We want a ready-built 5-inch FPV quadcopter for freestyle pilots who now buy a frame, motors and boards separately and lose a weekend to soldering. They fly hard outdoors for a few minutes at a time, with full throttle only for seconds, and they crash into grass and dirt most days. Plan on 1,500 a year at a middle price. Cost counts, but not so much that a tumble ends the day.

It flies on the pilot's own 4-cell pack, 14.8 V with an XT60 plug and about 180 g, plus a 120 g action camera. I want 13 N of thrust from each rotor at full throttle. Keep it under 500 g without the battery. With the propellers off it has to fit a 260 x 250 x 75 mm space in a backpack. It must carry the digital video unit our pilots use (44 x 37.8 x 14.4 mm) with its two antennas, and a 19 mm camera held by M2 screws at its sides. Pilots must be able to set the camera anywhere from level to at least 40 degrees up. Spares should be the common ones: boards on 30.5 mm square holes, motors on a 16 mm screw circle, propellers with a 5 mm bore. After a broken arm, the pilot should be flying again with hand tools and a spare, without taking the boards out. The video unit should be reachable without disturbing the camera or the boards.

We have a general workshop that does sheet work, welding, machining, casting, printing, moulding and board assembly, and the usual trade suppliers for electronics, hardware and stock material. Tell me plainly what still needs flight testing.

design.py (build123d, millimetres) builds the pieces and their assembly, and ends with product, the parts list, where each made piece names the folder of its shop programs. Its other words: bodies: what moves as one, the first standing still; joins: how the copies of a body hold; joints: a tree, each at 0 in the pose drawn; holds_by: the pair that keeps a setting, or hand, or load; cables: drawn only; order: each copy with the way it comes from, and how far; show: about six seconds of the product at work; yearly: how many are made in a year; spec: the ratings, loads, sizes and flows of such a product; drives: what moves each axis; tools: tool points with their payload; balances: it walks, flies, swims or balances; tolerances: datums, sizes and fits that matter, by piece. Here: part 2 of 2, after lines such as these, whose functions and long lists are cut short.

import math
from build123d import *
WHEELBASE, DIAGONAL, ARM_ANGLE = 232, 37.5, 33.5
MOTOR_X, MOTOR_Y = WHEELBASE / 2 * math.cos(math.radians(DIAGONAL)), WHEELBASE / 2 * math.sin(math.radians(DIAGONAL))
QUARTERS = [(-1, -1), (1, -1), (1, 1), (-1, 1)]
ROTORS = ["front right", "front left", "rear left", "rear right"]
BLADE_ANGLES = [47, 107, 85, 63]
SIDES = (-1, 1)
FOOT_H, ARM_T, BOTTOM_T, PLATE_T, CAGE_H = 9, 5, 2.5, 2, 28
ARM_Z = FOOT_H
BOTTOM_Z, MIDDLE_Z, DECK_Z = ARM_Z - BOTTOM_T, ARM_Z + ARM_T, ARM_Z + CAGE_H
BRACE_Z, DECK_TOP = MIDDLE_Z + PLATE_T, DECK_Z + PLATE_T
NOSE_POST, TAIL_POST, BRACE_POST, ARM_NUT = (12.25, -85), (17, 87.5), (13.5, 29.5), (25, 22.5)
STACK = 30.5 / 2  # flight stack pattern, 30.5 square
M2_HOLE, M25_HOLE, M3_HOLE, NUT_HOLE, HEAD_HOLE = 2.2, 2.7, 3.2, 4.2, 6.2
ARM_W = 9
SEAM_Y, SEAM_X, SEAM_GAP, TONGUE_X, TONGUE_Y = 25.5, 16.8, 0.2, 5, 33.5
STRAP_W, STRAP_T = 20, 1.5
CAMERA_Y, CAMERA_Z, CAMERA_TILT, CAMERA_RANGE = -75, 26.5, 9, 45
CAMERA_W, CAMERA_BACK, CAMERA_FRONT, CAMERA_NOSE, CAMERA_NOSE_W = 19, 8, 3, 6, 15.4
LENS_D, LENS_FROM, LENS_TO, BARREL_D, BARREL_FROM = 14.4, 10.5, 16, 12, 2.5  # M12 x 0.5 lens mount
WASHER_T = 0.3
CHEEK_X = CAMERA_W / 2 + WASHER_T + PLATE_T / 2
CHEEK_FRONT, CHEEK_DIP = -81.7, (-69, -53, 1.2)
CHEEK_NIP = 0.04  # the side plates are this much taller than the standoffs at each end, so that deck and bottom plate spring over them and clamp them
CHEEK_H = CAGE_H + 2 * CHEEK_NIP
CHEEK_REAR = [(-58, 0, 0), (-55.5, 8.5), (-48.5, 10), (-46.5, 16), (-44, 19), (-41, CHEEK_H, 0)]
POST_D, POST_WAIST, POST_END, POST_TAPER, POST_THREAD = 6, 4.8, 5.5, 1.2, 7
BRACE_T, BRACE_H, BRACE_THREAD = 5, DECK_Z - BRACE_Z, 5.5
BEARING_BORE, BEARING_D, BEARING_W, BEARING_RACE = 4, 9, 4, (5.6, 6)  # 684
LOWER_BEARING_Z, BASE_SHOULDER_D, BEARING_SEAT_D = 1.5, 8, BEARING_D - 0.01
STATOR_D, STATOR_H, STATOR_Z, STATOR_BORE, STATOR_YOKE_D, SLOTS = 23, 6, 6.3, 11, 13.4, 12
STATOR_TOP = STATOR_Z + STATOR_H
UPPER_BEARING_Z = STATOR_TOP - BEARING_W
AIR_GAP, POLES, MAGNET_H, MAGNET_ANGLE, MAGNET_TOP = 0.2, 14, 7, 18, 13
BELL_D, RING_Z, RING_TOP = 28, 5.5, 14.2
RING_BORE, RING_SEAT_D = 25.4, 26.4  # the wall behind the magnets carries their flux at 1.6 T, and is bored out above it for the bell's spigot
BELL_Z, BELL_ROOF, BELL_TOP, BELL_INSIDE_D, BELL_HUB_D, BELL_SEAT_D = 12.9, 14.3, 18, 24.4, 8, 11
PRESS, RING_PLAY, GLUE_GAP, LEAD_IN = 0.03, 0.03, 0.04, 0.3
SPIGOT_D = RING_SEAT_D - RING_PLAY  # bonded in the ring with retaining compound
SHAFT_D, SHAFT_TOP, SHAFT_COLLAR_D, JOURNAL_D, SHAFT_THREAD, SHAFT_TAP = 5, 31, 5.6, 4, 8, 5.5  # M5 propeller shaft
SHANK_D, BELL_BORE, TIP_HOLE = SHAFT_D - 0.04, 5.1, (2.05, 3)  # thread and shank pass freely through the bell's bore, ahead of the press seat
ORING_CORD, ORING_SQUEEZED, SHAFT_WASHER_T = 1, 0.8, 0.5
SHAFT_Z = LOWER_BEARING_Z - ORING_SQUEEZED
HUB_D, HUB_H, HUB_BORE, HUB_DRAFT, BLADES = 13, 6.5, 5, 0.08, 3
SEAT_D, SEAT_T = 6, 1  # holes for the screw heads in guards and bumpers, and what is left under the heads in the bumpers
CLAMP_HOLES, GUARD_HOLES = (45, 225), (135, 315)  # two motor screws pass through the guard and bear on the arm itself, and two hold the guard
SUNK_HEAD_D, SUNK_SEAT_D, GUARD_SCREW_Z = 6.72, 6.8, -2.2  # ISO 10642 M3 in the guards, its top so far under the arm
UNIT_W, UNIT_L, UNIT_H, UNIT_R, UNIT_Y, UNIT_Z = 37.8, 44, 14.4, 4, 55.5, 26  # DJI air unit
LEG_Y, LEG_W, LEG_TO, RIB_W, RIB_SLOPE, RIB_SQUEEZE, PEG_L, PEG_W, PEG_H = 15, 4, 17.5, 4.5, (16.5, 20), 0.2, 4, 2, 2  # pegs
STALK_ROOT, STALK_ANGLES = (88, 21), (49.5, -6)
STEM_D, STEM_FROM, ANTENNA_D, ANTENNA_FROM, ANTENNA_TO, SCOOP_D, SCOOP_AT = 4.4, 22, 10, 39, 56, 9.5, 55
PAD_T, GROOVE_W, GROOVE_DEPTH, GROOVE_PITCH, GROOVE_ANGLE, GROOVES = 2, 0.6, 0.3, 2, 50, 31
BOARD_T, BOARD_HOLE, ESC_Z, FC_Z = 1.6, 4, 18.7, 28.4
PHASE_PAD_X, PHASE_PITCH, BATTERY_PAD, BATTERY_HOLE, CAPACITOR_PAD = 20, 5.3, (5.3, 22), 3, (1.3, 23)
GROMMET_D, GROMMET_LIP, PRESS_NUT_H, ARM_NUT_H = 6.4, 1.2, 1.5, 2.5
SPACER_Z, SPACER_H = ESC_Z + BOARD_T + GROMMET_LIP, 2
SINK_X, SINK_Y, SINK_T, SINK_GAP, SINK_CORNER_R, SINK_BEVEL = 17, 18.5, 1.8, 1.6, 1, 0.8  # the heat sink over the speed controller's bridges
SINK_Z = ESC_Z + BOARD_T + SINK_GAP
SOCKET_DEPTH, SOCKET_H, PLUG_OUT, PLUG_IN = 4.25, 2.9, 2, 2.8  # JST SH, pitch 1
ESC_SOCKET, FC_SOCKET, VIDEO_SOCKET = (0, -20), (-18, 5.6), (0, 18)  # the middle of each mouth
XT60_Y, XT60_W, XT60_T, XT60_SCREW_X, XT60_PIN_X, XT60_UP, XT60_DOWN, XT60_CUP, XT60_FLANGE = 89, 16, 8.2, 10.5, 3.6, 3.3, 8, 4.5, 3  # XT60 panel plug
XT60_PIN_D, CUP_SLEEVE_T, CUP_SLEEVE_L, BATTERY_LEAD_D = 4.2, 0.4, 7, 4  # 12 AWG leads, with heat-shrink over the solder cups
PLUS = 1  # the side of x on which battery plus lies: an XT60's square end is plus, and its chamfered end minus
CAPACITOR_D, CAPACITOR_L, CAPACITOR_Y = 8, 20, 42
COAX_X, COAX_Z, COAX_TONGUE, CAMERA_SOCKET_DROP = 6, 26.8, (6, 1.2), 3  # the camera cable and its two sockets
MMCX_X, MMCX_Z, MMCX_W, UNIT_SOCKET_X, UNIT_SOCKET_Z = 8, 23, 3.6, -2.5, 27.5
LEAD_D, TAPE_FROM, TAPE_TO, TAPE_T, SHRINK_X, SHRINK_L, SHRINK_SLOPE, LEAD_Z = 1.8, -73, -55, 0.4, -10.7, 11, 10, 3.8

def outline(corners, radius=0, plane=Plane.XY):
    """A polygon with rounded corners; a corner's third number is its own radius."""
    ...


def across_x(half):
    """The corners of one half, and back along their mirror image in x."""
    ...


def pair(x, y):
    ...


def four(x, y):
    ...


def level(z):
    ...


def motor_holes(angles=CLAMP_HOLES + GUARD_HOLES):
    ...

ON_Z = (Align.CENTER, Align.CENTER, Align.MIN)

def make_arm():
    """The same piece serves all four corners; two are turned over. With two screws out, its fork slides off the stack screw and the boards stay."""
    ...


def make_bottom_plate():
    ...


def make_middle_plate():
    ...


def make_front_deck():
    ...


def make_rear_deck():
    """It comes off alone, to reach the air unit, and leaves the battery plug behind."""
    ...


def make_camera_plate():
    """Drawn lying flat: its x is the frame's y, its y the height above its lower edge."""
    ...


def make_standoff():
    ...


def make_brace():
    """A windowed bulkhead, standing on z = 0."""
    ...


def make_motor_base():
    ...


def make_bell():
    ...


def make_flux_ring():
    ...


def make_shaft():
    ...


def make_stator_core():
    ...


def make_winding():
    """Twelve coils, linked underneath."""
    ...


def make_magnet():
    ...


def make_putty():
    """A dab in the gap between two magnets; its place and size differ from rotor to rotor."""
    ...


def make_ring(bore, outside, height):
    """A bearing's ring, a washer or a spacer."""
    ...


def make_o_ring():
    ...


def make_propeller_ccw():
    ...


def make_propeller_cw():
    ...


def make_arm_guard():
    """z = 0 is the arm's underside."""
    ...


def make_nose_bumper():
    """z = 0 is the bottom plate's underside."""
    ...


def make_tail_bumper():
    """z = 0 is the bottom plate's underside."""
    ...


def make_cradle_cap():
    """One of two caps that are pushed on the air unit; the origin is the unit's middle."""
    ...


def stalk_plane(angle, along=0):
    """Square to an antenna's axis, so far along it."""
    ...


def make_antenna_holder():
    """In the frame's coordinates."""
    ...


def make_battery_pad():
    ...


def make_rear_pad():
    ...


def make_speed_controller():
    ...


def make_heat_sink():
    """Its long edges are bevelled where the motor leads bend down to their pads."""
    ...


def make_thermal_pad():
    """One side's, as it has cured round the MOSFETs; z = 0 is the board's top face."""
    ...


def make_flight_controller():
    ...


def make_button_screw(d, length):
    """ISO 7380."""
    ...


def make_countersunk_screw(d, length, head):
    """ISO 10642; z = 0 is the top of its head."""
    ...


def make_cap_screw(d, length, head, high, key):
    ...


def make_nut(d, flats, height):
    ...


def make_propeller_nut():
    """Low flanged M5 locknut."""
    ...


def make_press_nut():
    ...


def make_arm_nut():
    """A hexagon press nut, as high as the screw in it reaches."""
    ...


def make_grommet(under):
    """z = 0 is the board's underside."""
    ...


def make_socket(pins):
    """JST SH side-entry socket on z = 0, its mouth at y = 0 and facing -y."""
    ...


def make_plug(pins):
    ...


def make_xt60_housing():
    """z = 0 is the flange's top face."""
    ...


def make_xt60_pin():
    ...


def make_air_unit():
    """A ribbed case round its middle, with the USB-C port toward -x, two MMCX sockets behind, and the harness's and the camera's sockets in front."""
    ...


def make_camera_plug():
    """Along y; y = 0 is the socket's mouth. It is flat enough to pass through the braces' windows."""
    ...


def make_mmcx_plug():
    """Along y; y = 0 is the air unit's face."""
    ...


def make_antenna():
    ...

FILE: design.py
def make_camera():
    """It looks along z; x is its pivot."""
    with BuildPart() as camera:
        for z, width, corner in ((-CAMERA_BACK, CAMERA_W, 2), (CAMERA_FRONT, CAMERA_W, 2), (CAMERA_NOSE, CAMERA_NOSE_W, 4)):
            with BuildSketch(level(z)):
                RectangleRounded(width, width, corner)
        loft(ruled=True)
        with Locations(*[(side * CAMERA_W / 2, 0, 0) for side in SIDES]):
            Cylinder(1, 7, rotation=(0, 90, 0), mode=Mode.SUBTRACT)
        with Locations((0, 0, BARREL_FROM - 1)):
            Cylinder(BARREL_D / 2, CAMERA_NOSE, align=ON_Z, mode=Mode.SUBTRACT)
        with Locations((0, -CAMERA_SOCKET_DROP, -CAMERA_BACK)):
            Box(*COAX_TONGUE, 2 * PLUG_IN, mode=Mode.SUBTRACT)
    return camera.part


def make_lens():
    r, barrel, lock = LENS_D / 2, BARREL_D / 2, CAMERA_NOSE + 1.5
    side = [(barrel, BARREL_FROM), (barrel, CAMERA_NOSE), (r - 0.2, CAMERA_NOSE), (r - 0.2, lock), (barrel, lock), (barrel, LENS_FROM - 1), (r, LENS_FROM), (r, LENS_TO - 0.5), (r - 0.5, LENS_TO), (r - 1.5, LENS_TO), (r - 1.8, LENS_TO - 1)]
    with BuildPart() as lens:
        with BuildSketch(Plane.XZ):
            with BuildLine():
                Polyline((0, LENS_TO - 0.2), (0, BARREL_FROM), *side)
                TangentArc((0, LENS_TO - 0.2), side[-1], tangent=(1, 0))
            make_face()
        revolve(axis=Axis.Z)
    return lens.part


def make_capacitor():
    with BuildPart() as can:
        Cylinder(CAPACITOR_D / 2, CAPACITOR_L, align=ON_Z)
        fillet(can.edges().filter_by(GeomType.CIRCLE), 0.6)
    return can.part


def make_tape():
    """One wrap round the arm and its three leads; z = 0 is the arm's top face."""
    def section(out):
        return outline(across_x([(ARM_W / 2 + out, -ARM_T - out, out), (ARM_W / 2 + out, out / 2, out), (1.4 * LEAD_D + out / 2, LEAD_D + 0.1 + out, 0.5 + out)]), plane=Plane.YZ.offset(TAPE_FROM))
    with BuildPart() as tape:
        extrude(section(TAPE_T), TAPE_TO - TAPE_FROM)
        extrude(section(0), TAPE_TO - TAPE_FROM, mode=Mode.SUBTRACT)
    return tape.part


def make_battery_strap():
    """Closed on the pad, as it is without a pack, and doubled back on itself there; z = 0 is the front deck's underside."""
    x, top = SEAM_X + STRAP_T, PLATE_T + PAD_T
    with BuildPart() as strap:
        extrude(outline(across_x([(x, -STRAP_T), (x, top + 2 * STRAP_T)]), STRAP_T, Plane.XZ), STRAP_W / 2, both=True)
        extrude(outline(across_x([(SEAM_X, 0), (SEAM_X, top)]), plane=Plane.XZ), STRAP_W, both=True, mode=Mode.SUBTRACT)
    return strap.part


def make_shrink_sleeve():
    with BuildPart() as sleeve:
        with BuildSketch(Plane.YZ):
            SlotOverall(3 * LEAD_D + 1.4, LEAD_D + 1.4)
            SlotOverall(3 * LEAD_D + 0.2, LEAD_D + 0.2, mode=Mode.SUBTRACT)
        extrude(amount=-SHRINK_L)
    return sleeve.part


# ---- Places
def heading(sx, sy):
    return math.degrees(math.atan2(sy * math.sin(math.radians(ARM_ANGLE)), sx * math.cos(math.radians(ARM_ANGLE))))


MOTORS = [Location((sx * MOTOR_X, sy * MOTOR_Y, MIDDLE_Z), heading(sx, sy)) for sx, sy in QUARTERS]
BELLS = [Location((sx * MOTOR_X, sy * MOTOR_Y, MIDDLE_Z), angle) for (sx, sy), angle in zip(QUARTERS, BLADE_ANGLES)]
CAMERA = Location((0, CAMERA_Y, CAMERA_Z), (90 - CAMERA_TILT, 0, 0))
XT60 = Pos(0, XT60_Y, DECK_Z)
SOCKETS = [Location((*ESC_SOCKET, ESC_Z + BOARD_T)), Location((*FC_SOCKET, FC_Z + BOARD_T), -90), Location((*VIDEO_SOCKET, FC_Z + BOARD_T), 180)]
UNIT_SOCKET = Pos(UNIT_SOCKET_X, UNIT_Y - UNIT_L / 2, UNIT_SOCKET_Z - SOCKET_H / 2)
CAMERA_SOCKETS = [Pos(COAX_X, UNIT_Y - UNIT_L / 2, COAX_Z), CAMERA * Location((0, -CAMERA_SOCKET_DROP, -CAMERA_BACK), (90, 0, 0))]
UPWARD = Rot(180, 0, 0)

if __name__ == "__main__":
    arm, camera_plate, standoff, brace = make_arm(), make_camera_plate(), make_standoff(), make_brace()
    base, bell, flux_ring, shaft = make_motor_base(), make_bell(), make_flux_ring(), make_shaft()
    core, winding, magnet, putty, o_ring = make_stator_core(), make_winding(), make_magnet(), make_putty(), make_o_ring()
    half_gap = (360 / POLES - MAGNET_ANGLE) / 2
    inner_ring, outer_ring = make_ring(BEARING_BORE, BEARING_RACE[0], BEARING_W), make_ring(BEARING_RACE[1], BEARING_D, BEARING_W)
    ccw, cw, propeller_nut = make_propeller_ccw(), make_propeller_cw(), make_propeller_nut()
    guard, cap, antenna, mmcx, tape, shrink = make_arm_guard(), make_cradle_cap(), make_antenna(), make_mmcx_plug(), make_tape(), make_shrink_sleeve()
    m3 = {length: make_button_screw(3, length) for length in (6, 8, 12, 14, 25)}
    m25, m2, guard_screw = make_button_screw(2.5, 5), make_cap_screw(2, 5, 3.8, 2, 1.5), make_countersunk_screw(3, 10, SUNK_HEAD_D)
    shaft_washer, camera_washer = make_ring(M25_HOLE, 6, SHAFT_WASHER_T), make_ring(M2_HOLE, 5, WASHER_T)
    press_nut, arm_nut, stack_nut, spacer = make_press_nut(), make_arm_nut(), make_nut(3, 5.5, 2.4), make_ring(M3_HOLE, 6, SPACER_H)
    short_grommet, tall_grommet = make_grommet(ESC_Z - BRACE_Z - PRESS_NUT_H), make_grommet(FC_Z - SPACER_Z - SPACER_H)
    socket, plug, video_plug, camera_plug = make_socket(8), make_plug(8), make_plug(6), make_camera_plug()
    thermal_pad = make_thermal_pad()
    xt60_pin, cup_sleeve = make_xt60_pin(), make_ring(XT60_PIN_D, XT60_PIN_D + 2 * CUP_SLEEVE_T, CUP_SLEEVE_L)
    bearings = [motor * Pos(0, 0, z) for motor in MOTORS for z in (LOWER_BEARING_Z, UPPER_BEARING_Z)]
    posts = [*pair(*NOSE_POST), *pair(*TAIL_POST)]
    assembly = Compound(children=[
        Pos(0, 0, BOTTOM_Z) * make_bottom_plate(),  # Bottom plate-1
        Pos(0, 0, MIDDLE_Z) * make_middle_plate(),  # Middle plate-1
        *[motor * Pos(0, 0, -ARM_T / 2) * Rot(0 if sx == sy else 180, 0, 0) * arm for motor, (sx, sy) in zip(MOTORS, QUARTERS)],  # Arm
        Pos(0, 0, DECK_Z) * make_front_deck(),  # Front deck-1
        Pos(0, 0, DECK_Z) * make_rear_deck(),  # Rear deck-1
        *[Pos(side * CHEEK_X, 0, ARM_Z - CHEEK_NIP) * Plane.YZ.location * camera_plate for side in SIDES],  # Camera plate
        *[Pos(0, side * BRACE_POST[1], BRACE_Z) * brace for side in SIDES],  # Brace
        *[Pos(x, y, ARM_Z) * standoff for x, y in posts[:2]],  # Nose standoff
        *[Pos(x, y, ARM_Z) * standoff for x, y in posts[2:]],  # Tail standoff
        *[motor * Pos(0, 0, -ARM_T) * guard for motor in MOTORS],  # Arm guard
        Pos(0, 0, BOTTOM_Z) * make_nose_bumper(),  # Nose bumper-1
        Pos(0, 0, BOTTOM_Z) * make_tail_bumper(),  # Tail bumper-1
        *[Location((0, UNIT_Y, UNIT_Z), angle) * cap for angle in (180, 0)],  # Cradle cap
        Location() * make_antenna_holder(),  # Antenna holder-1
        Pos(0, 0, DECK_TOP) * make_battery_pad(),  # Battery pad-1
        Pos(0, 0, DECK_TOP) * make_rear_pad(),  # Rear pad-1
        Pos(0, 0, DECK_Z) * make_battery_strap(),  # Battery strap-1
        *[motor * base for motor in MOTORS],  # Motor base
        *[motor * Pos(0, 0, STATOR_Z) * core for motor in MOTORS],  # Stator core
        *[motor * Pos(0, 0, STATOR_Z + STATOR_H / 2) * winding for motor in MOTORS],  # Motor winding
        *[at * outer_ring for at in bearings],  # Bearing outer ring
        *[at * inner_ring for at in bearings],  # Bearing inner ring
        *[at * bell for at in BELLS],  # Bell
        *[at * flux_ring for at in BELLS],  # Flux ring
        *[at * Location((0, 0, MAGNET_TOP - MAGNET_H), k * 360 / POLES + half_gap) * magnet for at in BELLS for k in range(POLES)],  # Magnet
        *[at * Location((0, 0, MAGNET_TOP - MAGNET_H), -half_gap) * putty for at in BELLS],  # Balancing putty
        *[at * shaft for at in BELLS],  # Motor shaft
        *[at * Pos(0, 0, SHAFT_Z + ORING_SQUEEZED / 2) * o_ring for at in BELLS],  # Shaft O-ring
        *[at * Pos(0, 0, SHAFT_Z - SHAFT_WASHER_T) * shaft_washer for at in BELLS],  # Shaft washer
        *[at * Pos(0, 0, SHAFT_Z - SHAFT_WASHER_T) * UPWARD * m25 for at in BELLS],  # Shaft screw, thread lock
        *[at * Pos(0, 0, BELL_TOP) * cw for at in BELLS[0::2]],  # Propeller CW
        *[at * Pos(0, 0, BELL_TOP) * ccw for at in BELLS[1::2]],  # Propeller CCW
        *[at * Pos(0, 0, BELL_TOP + HUB_H) * propeller_nut for at in BELLS],  # Propeller nut
        *[motor * Pos(0, 0, -ARM_T) * hole * UPWARD * m3[8] for motor in MOTORS for hole in motor_holes(CLAMP_HOLES).locations],  # Motor screw, thread lock
        *[motor * Pos(0, 0, GUARD_SCREW_Z - ARM_T) * hole * UPWARD * guard_screw for motor in MOTORS for hole in motor_holes(GUARD_HOLES).locations],  # Guard screw, thread lock
        *[motor * Location((SHRINK_X, 0, LEAD_Z - 0.35), (0, -SHRINK_SLOPE, 0)) * shrink for motor in MOTORS],  # Shrink sleeve
        *[motor * tape for motor in MOTORS],  # Lead tape
        *[Pos(x, y, BRACE_Z) * press_nut for x, y in four(STACK, STACK)],  # Press nut
        *[Pos(x, y, BRACE_Z) * arm_nut for x, y in four(*ARM_NUT)],  # Arm nut
        *[Pos(x, y, BOTTOM_Z) * UPWARD * m3[12] for x, y in four(*ARM_NUT)],  # Arm screw, thread lock
        *[Pos(x, y, BOTTOM_Z) * UPWARD * m3[14] for x, y in four(*BRACE_POST)],  # Brace screw, thread lock
        *[Pos(x, y, ARM_Z) * UPWARD * m3[25] for x, y in four(STACK, STACK)],  # Stack screw, thread lock
        *[Pos(x, y, BOTTOM_Z - SEAT_T) * UPWARD * m3[8] for x, y in posts],  # Bumper screw, thread lock
        *[Pos(x, y, DECK_TOP) * m3[6] for x, y in posts[:2] + four(*BRACE_POST) + posts[2:]],  # Deck screw, thread lock
        Pos(0, BRACE_POST[1], DECK_TOP) * make_cap_screw(3, 6, 6, 0.8, 2),  # Tongue screw, thread lock-1
        Pos(0, 0, ESC_Z) * make_speed_controller(),  # Speed controller-1
        *[Location((0, 0, ESC_Z + BOARD_T), angle) * thermal_pad for angle in (180, 0)],  # Thermal pad
        Pos(0, 0, SINK_Z) * make_heat_sink(),  # Heat sink-1
        Pos(0, 0, FC_Z) * make_flight_controller(),  # Flight controller-1
        *[Pos(x, y, ESC_Z) * short_grommet for x, y in four(STACK, STACK)],  # Short grommet
        *[Pos(x, y, SPACER_Z) * spacer for x, y in four(STACK, STACK)],  # Stack spacer
        *[Pos(x, y, FC_Z) * tall_grommet for x, y in four(STACK, STACK)],  # Tall grommet
        *[Pos(x, y, FC_Z + BOARD_T + GROMMET_LIP) * stack_nut for x, y in four(STACK, STACK)],  # Stack nut, thread lock
        *[at * socket for at in SOCKETS[:2]],  # Harness socket
        *[at * plug for at in SOCKETS[:2]],  # Harness plug
        SOCKETS[2] * make_socket(6),  # Video socket-1
        *[at * video_plug for at in (SOCKETS[2], UNIT_SOCKET)],  # Video plug
        Location((0, CAPACITOR_Y, ARM_Z + CAPACITOR_D / 2), (-90, 0, 0)) * make_capacitor(),  # Capacitor-1
        XT60 * make_xt60_housing(),  # Battery plug-1
        *[XT60 * Pos(x, y) * xt60_pin for x, y in pair(XT60_PIN_X, 0)],  # Battery plug pin
        *[XT60 * Pos(x, y, -XT60_DOWN - CUP_SLEEVE_L) * cup_sleeve for x, y in pair(XT60_PIN_X, 0)],  # Cup sleeve
        *[Pos(x, y, DECK_TOP) * m25 for x, y in pair(XT60_SCREW_X, XT60_Y)],  # Plug screw, thread lock
        Pos(0, UNIT_Y, UNIT_Z) * make_air_unit(),  # Air unit-1
        *[Pos(x, y, MMCX_Z) * mmcx for x, y in pair(MMCX_X, UNIT_Y + UNIT_L / 2)],  # Antenna plug
        *[stalk_plane(angle).location * antenna for angle in STALK_ANGLES],  # Antenna
        CAMERA * make_camera(),  # Camera-1
        CAMERA * make_lens(),  # Camera lens-1
        *[at * camera_plug for at in CAMERA_SOCKETS],  # Camera plug
        *[CAMERA * Location((side * CAMERA_W / 2, 0, 0), (0, side * 90, 0)) * camera_washer for side in SIDES],  # Camera washer
        *[CAMERA * Location((side * (CHEEK_X + PLATE_T / 2), 0, 0), (0, side * 90, 0)) * m2 for side in SIDES],  # Camera screw
    ])


# ---- Cables
def spot(at, way, body="frame"):
    return [body, [round(v, 2) for v in at], [round(v, 3) for v in Vector(*way).normalized()]]


def along(place, at, way, body="frame"):
    """A point and a direction that are given in a placed piece's coordinates."""
    start, end = (place * Pos(at)).position, (place * Pos(Vector(at) + Vector(way))).position
    return spot(start, end - start, body)


def motor_lead(quarter, lane):
    """From the winding along the arm, in an arch over the middle plate's edge and past the arm nut, round the stack screw on the heat sink, and down to its pad. Lane 0 is the innermost."""
    aside, slope, radius, high = (lane - 1) * LEAD_D, math.tan(math.radians(SHRINK_SLOPE)), 6.4 + lane * 1.85, SINK_Z + SINK_T + LEAD_D / 2 + 0.05
    start, end, pad_y = SHRINK_X + 2, SHRINK_X - SHRINK_L, (2.5 - lane) * PHASE_PITCH
    on_the_arm = [((start, aside, LEAD_Z), (-1, 0, -slope)), ((end, aside, LEAD_Z + (end - start) * slope), (-1, 0, -slope)), *[((x, aside, LEAD_D / 2 + 0.05), (-1, 0, 0)) for x in (end - 9, TAPE_TO, TAPE_FROM)],
                  ((TAPE_FROM - 4.9, aside + 0.6, 3.3), (-1, 0.25, 1.1)), ((TAPE_FROM - 9.7, aside + 1.4, 7.8), (-1, -0.1, 0.5))]
    bottom = (STACK, [STACK - radius, STACK - radius, pad_y + 0.8][lane])
    way = [along(MOTORS[2], at, to) for at, to in on_the_arm] + [
        spot((STACK, STACK + radius, high - 0.6 - 0.4 * lane), (-1, 0, 0.2)),
        spot((STACK - radius, STACK, high), (0, -1, 0)),
        spot((*bottom, high), (1, -0.25 * (lane > 1), 0)),
        spot((PHASE_PAD_X + 0.8, pad_y - [2, 0.3, 0][lane], ESC_Z + BOARD_T + LEAD_D / 2 + 0.3), (1, [1.4, 0.15, -0.05][lane], -1.9))]
    sx, sy = quarter
    return {"d": LEAD_D, "finish": "black rubber", "through": [[body, [sx * x, sy * y, z], [sx * u, sy * v, w]] for body, (x, y, z), (u, v, w) in way]}


def battery_lead(side, finish):
    """Under the rear brace, along the capacitor, and in a quarter circle up into its sleeve."""
    x, y = BATTERY_PAD
    low, beside, bend = ARM_Z + BATTERY_LEAD_D / 2 + 0.1, (CAPACITOR_D + BATTERY_LEAD_D) / 2 + 0.4, 3.1 * BATTERY_LEAD_D
    turn = [(math.sin(math.radians(angle)), math.cos(math.radians(angle))) for angle in (0, 30, 60, 90)]
    return {"d": BATTERY_LEAD_D, "finish": finish, "through": [
        spot((side * x, y, ESC_Z - BATTERY_LEAD_D / 2), (0, 1, -0.35)), *[spot((side * beside, CAPACITOR_Y + at, low), (0, 1, 0)) for at in (0, CAPACITOR_L - 2)],
        *[spot((side * XT60_PIN_X, XT60_Y - bend * (1 - sin), low + bend * (1 - cos)), (0, cos, sin)) for sin, cos in turn],
        spot((side * XT60_PIN_X, XT60_Y, DECK_Z - XT60_DOWN - XT60_CUP), (0, 0, 1))]}


def capacitor_lead(side, finish):
    return {"d": 1.2, "finish": finish, "through": [spot((side * 1.75, CAPACITOR_Y, ARM_Z + CAPACITOR_D / 2), (0, -1, 0)), spot((side * CAPACITOR_PAD[0], CAPACITOR_PAD[1], ESC_Z - 0.6), (0, -1, 0.35))]}


def harness_wire(pin, finish):
    """Out of the flight controller's side, back under it, forward, and down into the speed controller's socket."""
    aside, low, turn_x = 3.5 - pin, FC_Z - 2, -12
    x, y, z = FC_SOCKET[0] - PLUG_OUT, FC_SOCKET[1] + aside, FC_Z + BOARD_T + SOCKET_H / 2
    end_y, end_z = ESC_SOCKET[1] - PLUG_OUT, ESC_Z + BOARD_T + SOCKET_H / 2
    return {"d": 0.7, "finish": finish, "through": [
        spot((x, y, z), (-1, 0, 0)), spot((x - (z - low) / 2, y, (z + low) / 2), (0, 0, -1)), spot((x, y, low), (1, 0, 0)), spot((turn_x, y, low), (1, 0, 0)),
        spot((aside, FC_SOCKET[1] + turn_x, low), (0, -1, 0)), spot((aside, end_y, low), (0, -1, 0)), spot((aside, end_y - (low - end_z) / 2, (low + end_z) / 2), (0, 0, -1)), spot((aside, end_y, end_z), (0, 1, 0))]}


def video_wire(pin, finish):
    """With a loop between the stack and the rear brace, so that the air unit lifts out far enough to be unplugged."""
    x, y, z, bend, low = 2.5 - pin, VIDEO_SOCKET[1] + PLUG_OUT, FC_Z + BOARD_T + SOCKET_H / 2, 2.15, ESC_Z + 4
    over = x + UNIT_SOCKET_X
    return {"d": 0.7, "finish": finish, "through": [
        spot((x, y, z), (0, 1, 0)), spot((x, y + bend, z - bend), (0, 0, -1)), spot(((x + over) / 2, y + bend, low + bend), (-0.3, 0, -1)), spot((over + 0.6, y + 2 * bend, low), (-0.2, 1, 0)),
        spot((over, y + 3 * bend, low + bend), (-0.1, 0, 1)), spot((over, y + 4.2 * bend, UNIT_SOCKET_Z), (0, 1, 0)), spot((over, UNIT_Y - UNIT_L / 2 - PLUG_OUT, UNIT_SOCKET_Z), (0, 1, 0))]}


def antenna_lead(side, angle):
    """From its elbow down to the middle, below the battery plug's cups, and into its stalk."""
    y, stem = UNIT_Y + (UNIT_L + MMCX_W) / 2, stalk_plane(angle).location
    return {"d": 1.4, "finish": "black rubber", "through": [
        spot((side * (MMCX_X - MMCX_W / 2), y, MMCX_Z), (-side, 0, 0)), spot((0, y + 6.5, STALK_ROOT[1] - 1.2 - 0.8 * side), (0, 1, -0.25)),
        along(stem, (0, 2, 4), (0, 0, 1)), along(stem, (0, 0, STEM_FROM), (0, 0, 1))]}


# The bow behind the camera is the slack for its tilt.
CAMERA_CABLE = {"d": 2.4, "finish": "black rubber", "through": [
    along(CAMERA, (0, -CAMERA_SOCKET_DROP, -CAMERA_BACK - PLUG_OUT), (0, 0, -1), "camera"), spot((-4.5, -49, ARM_Z + 6.5), (0, 1, 0)), spot((COAX_X - 2, -BRACE_POST[1] - BRACE_T / 2, COAX_Z - 0.9), (0.5, 1, 0.35)),
    spot((COAX_X, -STACK - 8, COAX_Z), (0, 1, 0)), spot((COAX_X, UNIT_Y - UNIT_L / 2 - PLUG_OUT, COAX_Z), (0, 1, 0))]}


# ---- Order of assembly
ABOVE, BELOW = [0, 0, 1], [0, 0, -1]


def copies(name, *numbers):
    return [f"{name}-{n}" for n in numbers]


def count(name, many, first=1):
    return copies(name, *range(first, first + many))


def put(names, way=ABOVE, travel=40):
    return {"put": names, "from": way, "travel": travel}


def rotor_pieces(n):
    return [f"Bell-{n}", f"Flux ring-{n}", f"Motor shaft-{n}", *count("Magnet", POLES, POLES * (n - 1) + 1), f"Balancing putty-{n}", *count("Bearing inner ring", 2, 2 * n - 1), f"Shaft O-ring-{n}",
            f"Shaft washer-{n}", f"Shaft screw, thread lock-{n}", propeller_copy(n), f"Propeller nut-{n}"]


def propeller_copy(n):
    return f"Propeller {'CW' if n % 2 else 'CCW'}-{(n + 1) // 2}"


def motor_steps(n):
    """The magnets slide in between the bell's fingers, north and south in turn. When the glue has set, the rotor is balanced in two planes with putty, to 5 mg at the magnets."""
    def bearing(k):
        return [f"Bearing outer ring-{k}", f"Bearing inner ring-{k}"]
    return [
        {"group": f"rotor {n}", "steps": [
            {"put": [f"Bell-{n}"]}, put([f"Motor shaft-{n}"], BELOW), put([f"Flux ring-{n}"], BELOW), put(count("Magnet", POLES, POLES * (n - 1) + 1), BELOW), put([f"Balancing putty-{n}"], BELOW)]},
        {"group": f"motor {n}", "steps": [
            {"put": [f"Motor base-{n}"]}, put(bearing(2 * n - 1), BELOW), put(bearing(2 * n)), put([f"Stator core-{n}", f"Motor winding-{n}"]),
            put([f"@rotor {n}"]), put([f"Shaft O-ring-{n}"], BELOW), put([f"Shaft washer-{n}"], BELOW), put([f"Shaft screw, thread lock-{n}"], BELOW)]},
        *screwed(f"@motor {n}", ABOVE, count("Motor screw, thread lock", 2, 2 * n - 1)), *screwed(f"Arm guard-{n}", BELOW, count("Guard screw, thread lock", 2, 2 * n - 1)),
    ]


def screwed(name, way, screws):
    return [put([name], way), put(screws, BELOW)]


FOUR = range(1, 5)
ORDER = [
    {"put": ["Middle plate-1"]}, put(count("Press nut", 4) + count("Arm nut", 4)),
    *[step for n in FOUR for step in screwed(f"Arm-{n}", BELOW, [f"Stack screw, thread lock-{n}"])],
    *screwed("Bottom plate-1", BELOW, count("Arm screw, thread lock", 4)),
    *[step for n in FOUR for step in motor_steps(n)],
    {"put": count("Shrink sleeve", 4), "in_place": "threaded"}, {"put": count("Lead tape", 4), "in_place": "wound"},
    # On the bench, the battery leads are soldered into the plug's cups and sleeved, and then soldered under the speed controller, as is the capacitor.
    {"group": "battery lead", "steps": [{"put": ["Battery plug-1", *count("Battery plug pin", 2)]}, put(count("Cup sleeve", 2), BELOW)]},
    {"group": "speed controller", "steps": [
        {"put": ["Speed controller-1"]}, put(["Harness socket-1"]), put(["Capacitor-1"], BELOW), put(["@battery lead"]), put(count("Short grommet", 4)), put(["Harness plug-1"], [0, -1, 0], 10)]},
    put(["@speed controller"]), put(count("Stack spacer", 4)),
    # The pads are dispensed on the MOSFETs and bond the heat sink, which is set down between the spacers; glass beads of 0.6 in them keep it off the parts.
    {"put": count("Thermal pad", 2), "in_place": "poured"}, put(["Heat sink-1"]),
    # The twelve motor leads are soldered from above while the frame is still open; then the rear brace bridges the battery leads.
    *[step for n in (1, 2) for step in screwed(f"Brace-{n}", ABOVE, count("Brace screw, thread lock", 2, 2 * n - 1))],
    *[step for end, first in (("Nose", 0), ("Tail", 2)) for step in (
        put([f"{end} bumper-1"], BELOW), *[step for n in (1, 2) for step in screwed(f"{end} standoff-{n}", ABOVE, [f"Bumper screw, thread lock-{first + n}"])])],
    # Harness and camera cable are plugged into the air unit in the hand. Their free plugs go forward through the braces' windows, and the unit follows them down and forward.
    {"group": "air unit", "steps": [{"put": ["Air unit-1"]}, put(["Cradle cap-1"], [-1, 0, 0]), put(["Cradle cap-2"], [1, 0, 0]), put(["Video plug-2", "Camera plug-1"], [0, -1, 0], 10)]},
    {"put": ["@air unit"], "path": [[0, 0, PEG_H + 0.3], [0, PLUG_OUT, 0], [0, 0, 40]]},
    # The flight controller takes its plug just above the stack, and comes down over the camera cable.
    {"group": "flight controller", "steps": [{"put": ["Flight controller-1"]}, put(["Harness socket-2", "Video socket-1"]), put(count("Tall grommet", 4), BELOW), put(["Video plug-1"], [0, 1, 0], 10)]},
    put(["@flight controller"]), put(count("Stack nut, thread lock", 4)), put(["Harness plug-2"], [-1, 0, 0], 15),
    {"group": "antennas", "steps": [{"put": ["Antenna holder-1"]}, *[put([f"Antenna-{n + 1}"], list(stalk_plane(angle).z_dir), 50) for n, angle in enumerate(STALK_ANGLES)]]},
    put(["@antennas"]), *[{"put": [f"Antenna plug-{n + 1}"], "path": [[0, 3.2, 0], [side * 30, 0, 0]]} for n, side in enumerate(SIDES)],
    {"group": "camera", "steps": [
        {"put": ["Camera-1", "Camera lens-1"]}, *[put([f"{name}-{n + 1}"], [side, 0, 0], 15) for n, side in enumerate(SIDES) for name in ("Camera washer", "Camera plate", "Camera screw")],
        put(["Camera plug-2"], list(-Plane(CAMERA).z_dir), 10)]},
    put(["@camera"]),
    # The strap slides over the deck and its pad from the rear, and is stuck to the deck's underside.
    {"group": "front deck", "steps": [{"put": ["Front deck-1"]}, put(["Battery pad-1"]), put(["Battery strap-1"], [0, 1, 0], 60)]},
    put(["@front deck"]), put(count("Deck screw, thread lock", 4) + ["Tongue screw, thread lock-1"]),
    # The rear deck drops over the battery plug. Its six screws all come out from above, and the plug then stays behind on its leads.
    put(["Rear deck-1"]), put(count("Deck screw, thread lock", 4, 5)), put(count("Plug screw, thread lock", 2)), put(["Rear pad-1"]),
    *[step for n in FOUR for step in (put([propeller_copy(n)]), put([f"Propeller nut-{n}"]))],
]


def made(folder, material, finish):
    return {"folder": folder, "material": material, "finish": finish}


def bought(name, finish, material, grams, **more):
    return {"bought": name, "finish": finish, "material": material, "grams": grams, **more}


def thread(d, pitch, start, end, male=False):
    return {"male": male, "d": d, "pitch": pitch, "from": list(start), "to": list(end)}


def fit(at, size, position=None):
    return {"at": list(at), "size": size, "ra": 0.8, **({"position": position} if position else {})}


LAMINATE = "phenolic laminate"
ALLOY, CARBON, GREY, BLACK = "aluminium 7075-T6", "#232325 plastic", "#96989a plastic", "#1c1c1e plastic"
STATOR = "wound stator 2306, 12 slots, 2500 KV, 14.8 V 40 A, sensorless brushless motor"
XT60_NAME, CAMERA_NAME = "XT60E-M panel plug 60 A", "digital FPV camera 19 x 19, 720p, with lens"
RPM = 30700  # at full throttle on 14.8 V, where each propeller takes 37 A and lifts 1.35 kg
THRUST, PEAK_TORQUE = 13, 0.15

product = {
    "name": "5-inch FPV freestyle quadcopter",
    "yearly": 1500,
    "pieces": {
        "Bottom plate": made("bottom_plate", LAMINATE, CARBON),
        "Middle plate": made("middle_plate", LAMINATE, CARBON),
        "Arm": made("arm", LAMINATE, CARBON),
        "Front deck": made("front_deck", LAMINATE, CARBON),
        "Rear deck": made("rear_deck", LAMINATE, CARBON),
        "Camera plate": made("camera_plate", LAMINATE, CARBON),
        "Brace": made("brace", ALLOY, "#2e2e31 anodised aluminium"),
        "Nose standoff": made("standoff", ALLOY, "#a2a2a4 anodised aluminium"),
        "Tail standoff": made("standoff", ALLOY, "#2e2e31 anodised aluminium"),
        "Arm guard": made("arm_guard", "TPU", GREY),
        "Nose bumper": made("nose_bumper", "TPU", GREY),
        "Tail bumper": made("tail_bumper", "TPU", GREY),
        "Cradle cap": made("cradle_cap", "TPU", GREY),
        "Antenna holder": made("antenna_holder", "TPU", GREY),
        "Battery pad": made("battery_pad", "rubber EPDM", "black rubber"),
        "Rear pad": made("rear_pad", "rubber EPDM", "black rubber"),
        "Motor base": made("motor_base", ALLOY, "aluminium"),
        "Bell": made("bell", ALLOY, "aluminium"),
        "Flux ring": made("flux_ring", "mild steel S235", "#ececee paint"),
        "Motor shaft": {**made("motor_shaft", "stainless steel 420", "steel"), "threads": [
            thread(SHAFT_D, 0.8, (0, 0, SHAFT_TOP), (0, 0, SHAFT_TOP - SHAFT_THREAD), True), thread(2.5, 0.45, (0, 0, SHAFT_Z), (0, 0, SHAFT_Z + SHAFT_TAP))]},
        "Propeller CW": made("propeller_cw", "PC", "clear"),
        "Propeller CCW": made("propeller_ccw", "PC", "clear"),
        "Speed controller": made("speed_controller", "FR4", BLACK),
        "Flight controller": made("flight_controller", "FR4", BLACK),
        "Heat sink": made("heat_sink", "aluminium 6061-T6", "#2e2e31 anodised aluminium"),
        "Thermal pad": bought("cure-in-place thermal pad, two-part polyurethane adhesive, insulating, 2 W/mK", "#3a3a3c rubber", "rubber", 0.45),
        "Stator core": bought(STATOR, "#2c4a3c paint", "electrical steel M270-35A", 8.6),
        "Motor winding": bought(STATOR, "copper", "copper", 5.9),
        "Magnet": bought("arc magnet N52H, R12.68 x R11.7 x 18 deg x 7, ground to 0.03, nickel plated", "steel", "neodymium", 0.2),
        "Balancing putty": bought("two-part epoxy balancing putty", "#2a5fb0 plastic", "resin", 0.002),
        "Bearing outer ring": {"bought": "BEARING 684"},
        "Bearing inner ring": {"bought": "BEARING 684"},

        "Shaft O-ring": {"bought": "ORING 4x1"},
        "Shaft washer": {"bought": "ISO7089 M2.5"},
        "Shaft screw, thread lock": {"bought": "ISO7380 M2.5x5"},
        "Propeller nut": bought("flanged nylon-insert locknut M5, low", "#5a5552 steel", "steel", 1.9, threads=[thread(SHAFT_D, 0.8, (0, 0, 0), (0, 0, 6))]),
        "Motor screw, thread lock": {"bought": "ISO7380 M3x8"},  # 1.7 short of the coils even when it bears on the arm
        "Guard screw, thread lock": {"bought": "ISO10642 M3x10"},  # 2.8 of thread; its cone meets the arm with the tip still 1.4 short of the coils
        "Bumper screw, thread lock": {"bought": "ISO7380 M3x8"},
        "Arm screw, thread lock": {"bought": "ISO7380 M3x12", "finish": "blackened steel"},
        "Brace screw, thread lock": {"bought": "ISO7380 M3x14"},
        "Stack screw, thread lock": {"bought": "ISO7380 M3x25"},
        "Deck screw, thread lock": {"bought": "ISO7380 M3x6", "finish": "#77726e steel"},
        "Tongue screw, thread lock": bought("wafer head screw M3 x 6", "#77726e steel", "steel", 0.5, threads=[thread(3, 0.5, (0, 0, 0), (0, 0, -6), True)]),
        "Plug screw, thread lock": {"bought": "ISO7380 M2.5x5", "finish": "#77726e steel"},
        "Camera screw": {"bought": "ISO4762 M2x5", "finish": "blackened steel"},
        "Camera washer": {"bought": "NYLON M2"},
        "Press nut": {"bought": "CLINCH M3", "finish": "blackened steel"},
        "Arm nut": bought("hexagon press nut M3, knurled shank", "blackened steel", "steel", 0.45, threads=[thread(3, 0.5, (0, 0, ARM_NUT_H), (0, 0, -1.5))]),
        "Stack nut, thread lock": {"bought": "ISO4032 M3"},
        "Stack spacer": bought("nylon spacer 3.2 x 6 x 2", "white plastic", "PA6", 0.05),
        "Short grommet": bought("silicone grommet M3 x 4", "#d2ae3c rubber", "silicone", 0.08),
        "Tall grommet": bought("silicone grommet M3 x 7.7", "#d2ae3c rubber", "silicone", 0.2),
        "Shrink sleeve": bought("heat-shrink sleeve 5 x 13", "black rubber", "rubber", 0.15),
        "Cup sleeve": bought("heat-shrink sleeve 6 x 7, glue-lined", "black rubber", "rubber", 0.06),
        "Lead tape": bought("cloth harness tape 18 wide", "black fabric", "fabric", 0.3),
        "Battery strap": bought("battery strap 20 x 220, hook-and-loop, rubber-lined, with buckle and adhesive strip", "black fabric", "fabric", 5),
        "Harness socket": bought("JST SH socket, 8 pins", "white plastic", "PA6", 0.15),
        "Harness plug": bought("JST SH plug, 8 pins, keyed", "white plastic", "PA6", 0.1),
        "Video socket": bought("JST SH socket, 6 pins", "white plastic", "PA6", 0.12),
        "Video plug": bought("JST SH plug, 6 pins, keyed", "white plastic", "PA6", 0.08),
        "Capacitor": bought("low-ESR electrolytic capacitor 470 uF 35 V, 8 x 20", BLACK, "aluminium", 1.8),
        # Its two threads are metal nuts that are set in the flange
        "Battery plug": bought(XT60_NAME, "#f2b21c plastic", "PA6", 1.2, threads=[thread(2.5, 0.45, (x, y, 0), (x, y, -XT60_FLANGE)) for x, y in pair(XT60_SCREW_X, 0)]),
        "Battery plug pin": bought(XT60_NAME, "brass", "brass", 1.4),
        "Air unit": bought("digital video and radio air unit 44 x 37.8 x 14.4, 9 V 9 W", "#dcdcde aluminium", "aluminium", 37.6),
        "Antenna plug": bought("MMCX elbow plug", "brass", "brass", 0.5),
        "Antenna": bought("5.8 GHz antenna, circular polarised", "#4a4a4c plastic", "PC", 3.2),
        "Camera": bought(CAMERA_NAME, "#b4b4b6 paint", "aluminium", 6, threads=[
            thread(BARREL_D, 0.5, (0, 0, CAMERA_NOSE), (0, 0, BARREL_FROM - 1)), *[thread(2, 0.4, (side * CAMERA_W / 2, 0, 0), (side * (CAMERA_W / 2 - 3.5), 0, 0)) for side in SIDES]]),
        "Camera plug": bought("micro-coaxial camera cable plug, 20 pins, keyed", BLACK, "PA6", 0.1),
        "Camera lens": bought(CAMERA_NAME, BLACK, "glass", 3, threads=[thread(BARREL_D, 0.5, (0, 0, BARREL_FROM), (0, 0, CAMERA_NOSE), True)]),
    },
    "bodies": {
        "frame": [],
        **{f"{name} rotor": rotor_pieces(n) for n, name in zip(FOUR, ROTORS)},
        "camera": ["Camera-1", "Camera lens-1", "Camera plug-2", *count("Camera washer", 2), *count("Camera screw", 2)],
    },
    "joins": [
        *[[nut, "Middle plate-1", "press"] for nut in count("Press nut", 4) + count("Arm nut", 4)],
        *[[f"Bearing outer ring-{k}", f"Motor base-{(k + 1) // 2}", "press"] for k in range(1, 9)],
        *[[f"{one}-{n}", f"{other}-{n}", how] for n in FOUR for one, other, how in (
            ("Stator core", "Motor base", "glue"), ("Motor shaft", "Bell", "press"), ("Flux ring", "Bell", "glue"), ("Balancing putty", "Flux ring", "glue"), ("Lead tape", "Arm", "glue"))],
        *[[magnet, f"{seat}-{k // POLES + 1}", "glue"] for k, magnet in enumerate(count("Magnet", 4 * POLES)) for seat in ("Flux ring", "Bell")],
        *[[sleeve, pin, "glue"] for sleeve, pin in zip(count("Cup sleeve", 2), count("Battery plug pin", 2))],
        ["Battery pad-1", "Front deck-1", "glue"], ["Rear pad-1", "Rear deck-1", "glue"], ["Battery strap-1", "Front deck-1", "glue"], ["Capacitor-1", "Bottom plate-1", "glue"],
        *[[pad, bonded, "glue"] for pad in count("Thermal pad", 2) for bonded in ("Speed controller-1", "Heat sink-1")],
        ["Harness socket-1", "Speed controller-1", "solder"], ["Harness socket-2", "Flight controller-1", "solder"], ["Video socket-1", "Flight controller-1", "solder"],
        ["Harness plug-1", "Harness socket-1", "press"], ["Harness plug-2", "Harness socket-2", "press"], ["Video plug-1", "Video socket-1", "press"], ["Video plug-2", "Air unit-1", "press"],
        *[[plug, "Air unit-1", "press"] for plug in [*count("Antenna plug", 2), "Camera plug-1"]], ["Camera plug-2", "Camera-1", "press"],
        *[[gripped, "Antenna holder-1", "press"] for gripped in count("Antenna", 2) + count("Tail standoff", 2)],
    ],
    "joints": [
        *[{"name": f"{name} propeller", "type": "hinge", "on": "frame", "moves": f"{name} rotor", "at": [sx * MOTOR_X, sy * MOTOR_Y, MIDDLE_Z + STATOR_TOP], "axis": [0, 0, -sx * sy]}
          for name, (sx, sy) in zip(ROTORS, QUARTERS)],
        {"name": "camera tilt", "type": "hinge", "on": "frame", "moves": "camera", "at": [0, CAMERA_Y, CAMERA_Z], "axis": [-1, 0, 0], "range": [-CAMERA_TILT, CAMERA_RANGE - CAMERA_TILT],
         "holds_by": ["Camera washer-1", "Camera plate-1"]},
    ],
    # 2500 KV gives 3.8 mN m an ampere: 25 A lasting, 40 A at the peak.
    "drives": [{"joint": f"{name} propeller", "by": [f"Stator core-{n}", f"Flux ring-{n}"], "rated": 0.095, "peak": PEAK_TORQUE, "speed": RPM * 6, "brake": False} for n, name in zip(FOUR, ROTORS)],
    # The payload is the flight battery of 180 g and an action camera of 120 g.
    "tools": [{"on": "Battery pad-1", "at": [0, 0, DECK_TOP + PAD_T], "payload_kg": 0.3}],
    "balances": True,
    # Rails
    #   Battery, 14.8 V (16.8 V full), 60 A lasting and 160 A in bursts: XT60 plug, two 12 AWG silicone leads, the speed controller's battery pads, with the capacitor across them.
    #     Plus is the red lead, from the plug's square end at +x to the pad at +x; minus the black one, from its chamfered end. Hover takes about 10 A, and full throttle lasts seconds.
    #   Speed controller, from the battery rail: 12 V 0.1 A for its gate drivers, 3.3 V 0.1 A for its processors.
    #   Flight controller, from the battery rail through the eight-wire harness: 9 V 1.5 A for the air unit, 5 V 0.5 A, and from that 3.3 V 0.3 A for processor, gyro and log memory.
    # Loads and signals
    #   Each motor: one three-phase bridge of the speed controller, 50 A, through three 20 AWG leads. It is commutated by back-EMF and braked by its bridge; it has no encoder or brake.
    #   Eight-wire harness: battery plus, two grounds, the shunt's current signal and the four motor commands, on which each channel answers with its speed (bidirectional DShot).
    #   Air unit: six wires with 9 V, ground, two serial lines, signal ground and the pilot's commands. The camera hangs on a coaxial cable with a plug at each end, and each antenna on one with an elbow plug.
    #   Stop: the pilot's arming switch or a lost link stops the four commands; pulling the XT60 cuts all power. There is no stop button on the craft.
    "cables": [
        *[motor_lead(quarter, lane) for quarter in QUARTERS for lane in range(3)],
        *[lead(side, finish) for lead in (battery_lead, capacitor_lead) for side, finish in ((PLUS, "red rubber"), (-PLUS, "black rubber"))],
        *[harness_wire(pin, f"{colour} plastic") for pin, colour in enumerate(("red", "black", "yellow", "#2aa7c9", "white", "white", "white", "white"))],
        *[video_wire(pin, f"{colour} plastic") for pin, colour in enumerate(("red", "black", "white", "grey", "brown", "yellow"))],
        *[antenna_lead(side, angle) for side, angle in zip(SIDES, STALK_ANGLES)],
        CAMERA_CABLE,
    ],
    # The motor's fits are held closer than plain turning does: with the magnets' thickness they take 0.1 of the air gap at the worst.
    "tolerances": {
        "Motor base": {"general": "ISO 2768-fH", "datums": [[0, 0, 0], [BEARING_SEAT_D / 2, 0, LOWER_BEARING_Z + BEARING_W / 2]],
                       "features": [fit((BEARING_SEAT_D / 2, 0, LOWER_BEARING_Z + BEARING_W / 2), "JS6"), fit((BEARING_SEAT_D / 2, 0, UPPER_BEARING_Z + BEARING_W / 2), "JS6", 0.02),
                                    fit(((STATOR_BORE - GLUE_GAP) / 2, 0, STATOR_Z + STATOR_H / 2), "js7", 0.02)]},
        "Motor shaft": {"general": "ISO 2768-fH", "datums": [[JOURNAL_D / 2, 0, UPPER_BEARING_Z], [(JOURNAL_D + SHAFT_COLLAR_D) / 4, 0, STATOR_TOP]],
                        "features": [fit((JOURNAL_D / 2, 0, UPPER_BEARING_Z), "h6"), fit(((BELL_BORE + PRESS) / 2, 0, BELL_ROOF), "h6", 0.01), fit((SHANK_D / 2, 0, BELL_TOP + HUB_H / 2), "h8")]},
        "Bell": {"general": "ISO 2768-fH", "datums": [[(BELL_BORE + BELL_HUB_D) / 4, 0, BELL_Z], [BELL_BORE / 2, 0, BELL_ROOF]],
                 "features": [fit((BELL_BORE / 2, 0, BELL_ROOF), "H6"), fit((SPIGOT_D / 2, 0, (MAGNET_TOP + RING_TOP) / 2), "js7", 0.02)]},
        "Flux ring": {"general": "ISO 2768-fH", "datums": [[(RING_SEAT_D + BELL_D) / 4, 0, RING_TOP], [RING_SEAT_D / 2, 0, MAGNET_TOP]],
                      "features": [fit((RING_SEAT_D / 2, 0, MAGNET_TOP), "JS7"), fit((RING_BORE / 2, 0, STATOR_Z + STATOR_H / 2), "JS7", 0.02)]},
        "Camera plate": {"general": "ISO 2768-mK", "datums": [[(CHEEK_FRONT + CHEEK_REAR[0][0]) / 2, 0, 0]],
                         "features": [{"at": [y, CHEEK_H, 0], "place": 0.03} for y in (CHEEK_DIP[0] - 2, CHEEK_DIP[1] + 1.5)]},
        **{name: {"general": "ISO 2768-fH", "datums": [[POST_D / 3, 0, 0]], "features": [{"at": [POST_D / 3, 0, CAGE_H], "place": 0.03}]} for name in ("Nose standoff", "Tail standoff")},
    },
    "order": ORDER,
    "show": [
        {"move": {"camera tilt": 26}, "seconds": 1},
        {"move": {f"{name} propeller": 360 for name in ROTORS}, "seconds": 1.2},
        {"move": {f"{name} propeller": 2520 for name in ROTORS}, "seconds": 3, "steady": True},
        {"move": {"camera tilt": 0}, "seconds": 0.8},
    ],
    "spec": {"grams": 429, "volts": 14.8, "size": [None, None, 67], "mates": [["Middle plate-1", "holes 30.5"], ["Arm-1", "PCD 16"]],
             "loads": [*[{"on": f"Propeller nut-{n}", "newtons": THRUST, "way": ABOVE} for n in FOUR], *[{"joint": f"{name} propeller", "newton_metres": PEAK_TORQUE} for name in ROTORS]]},
}
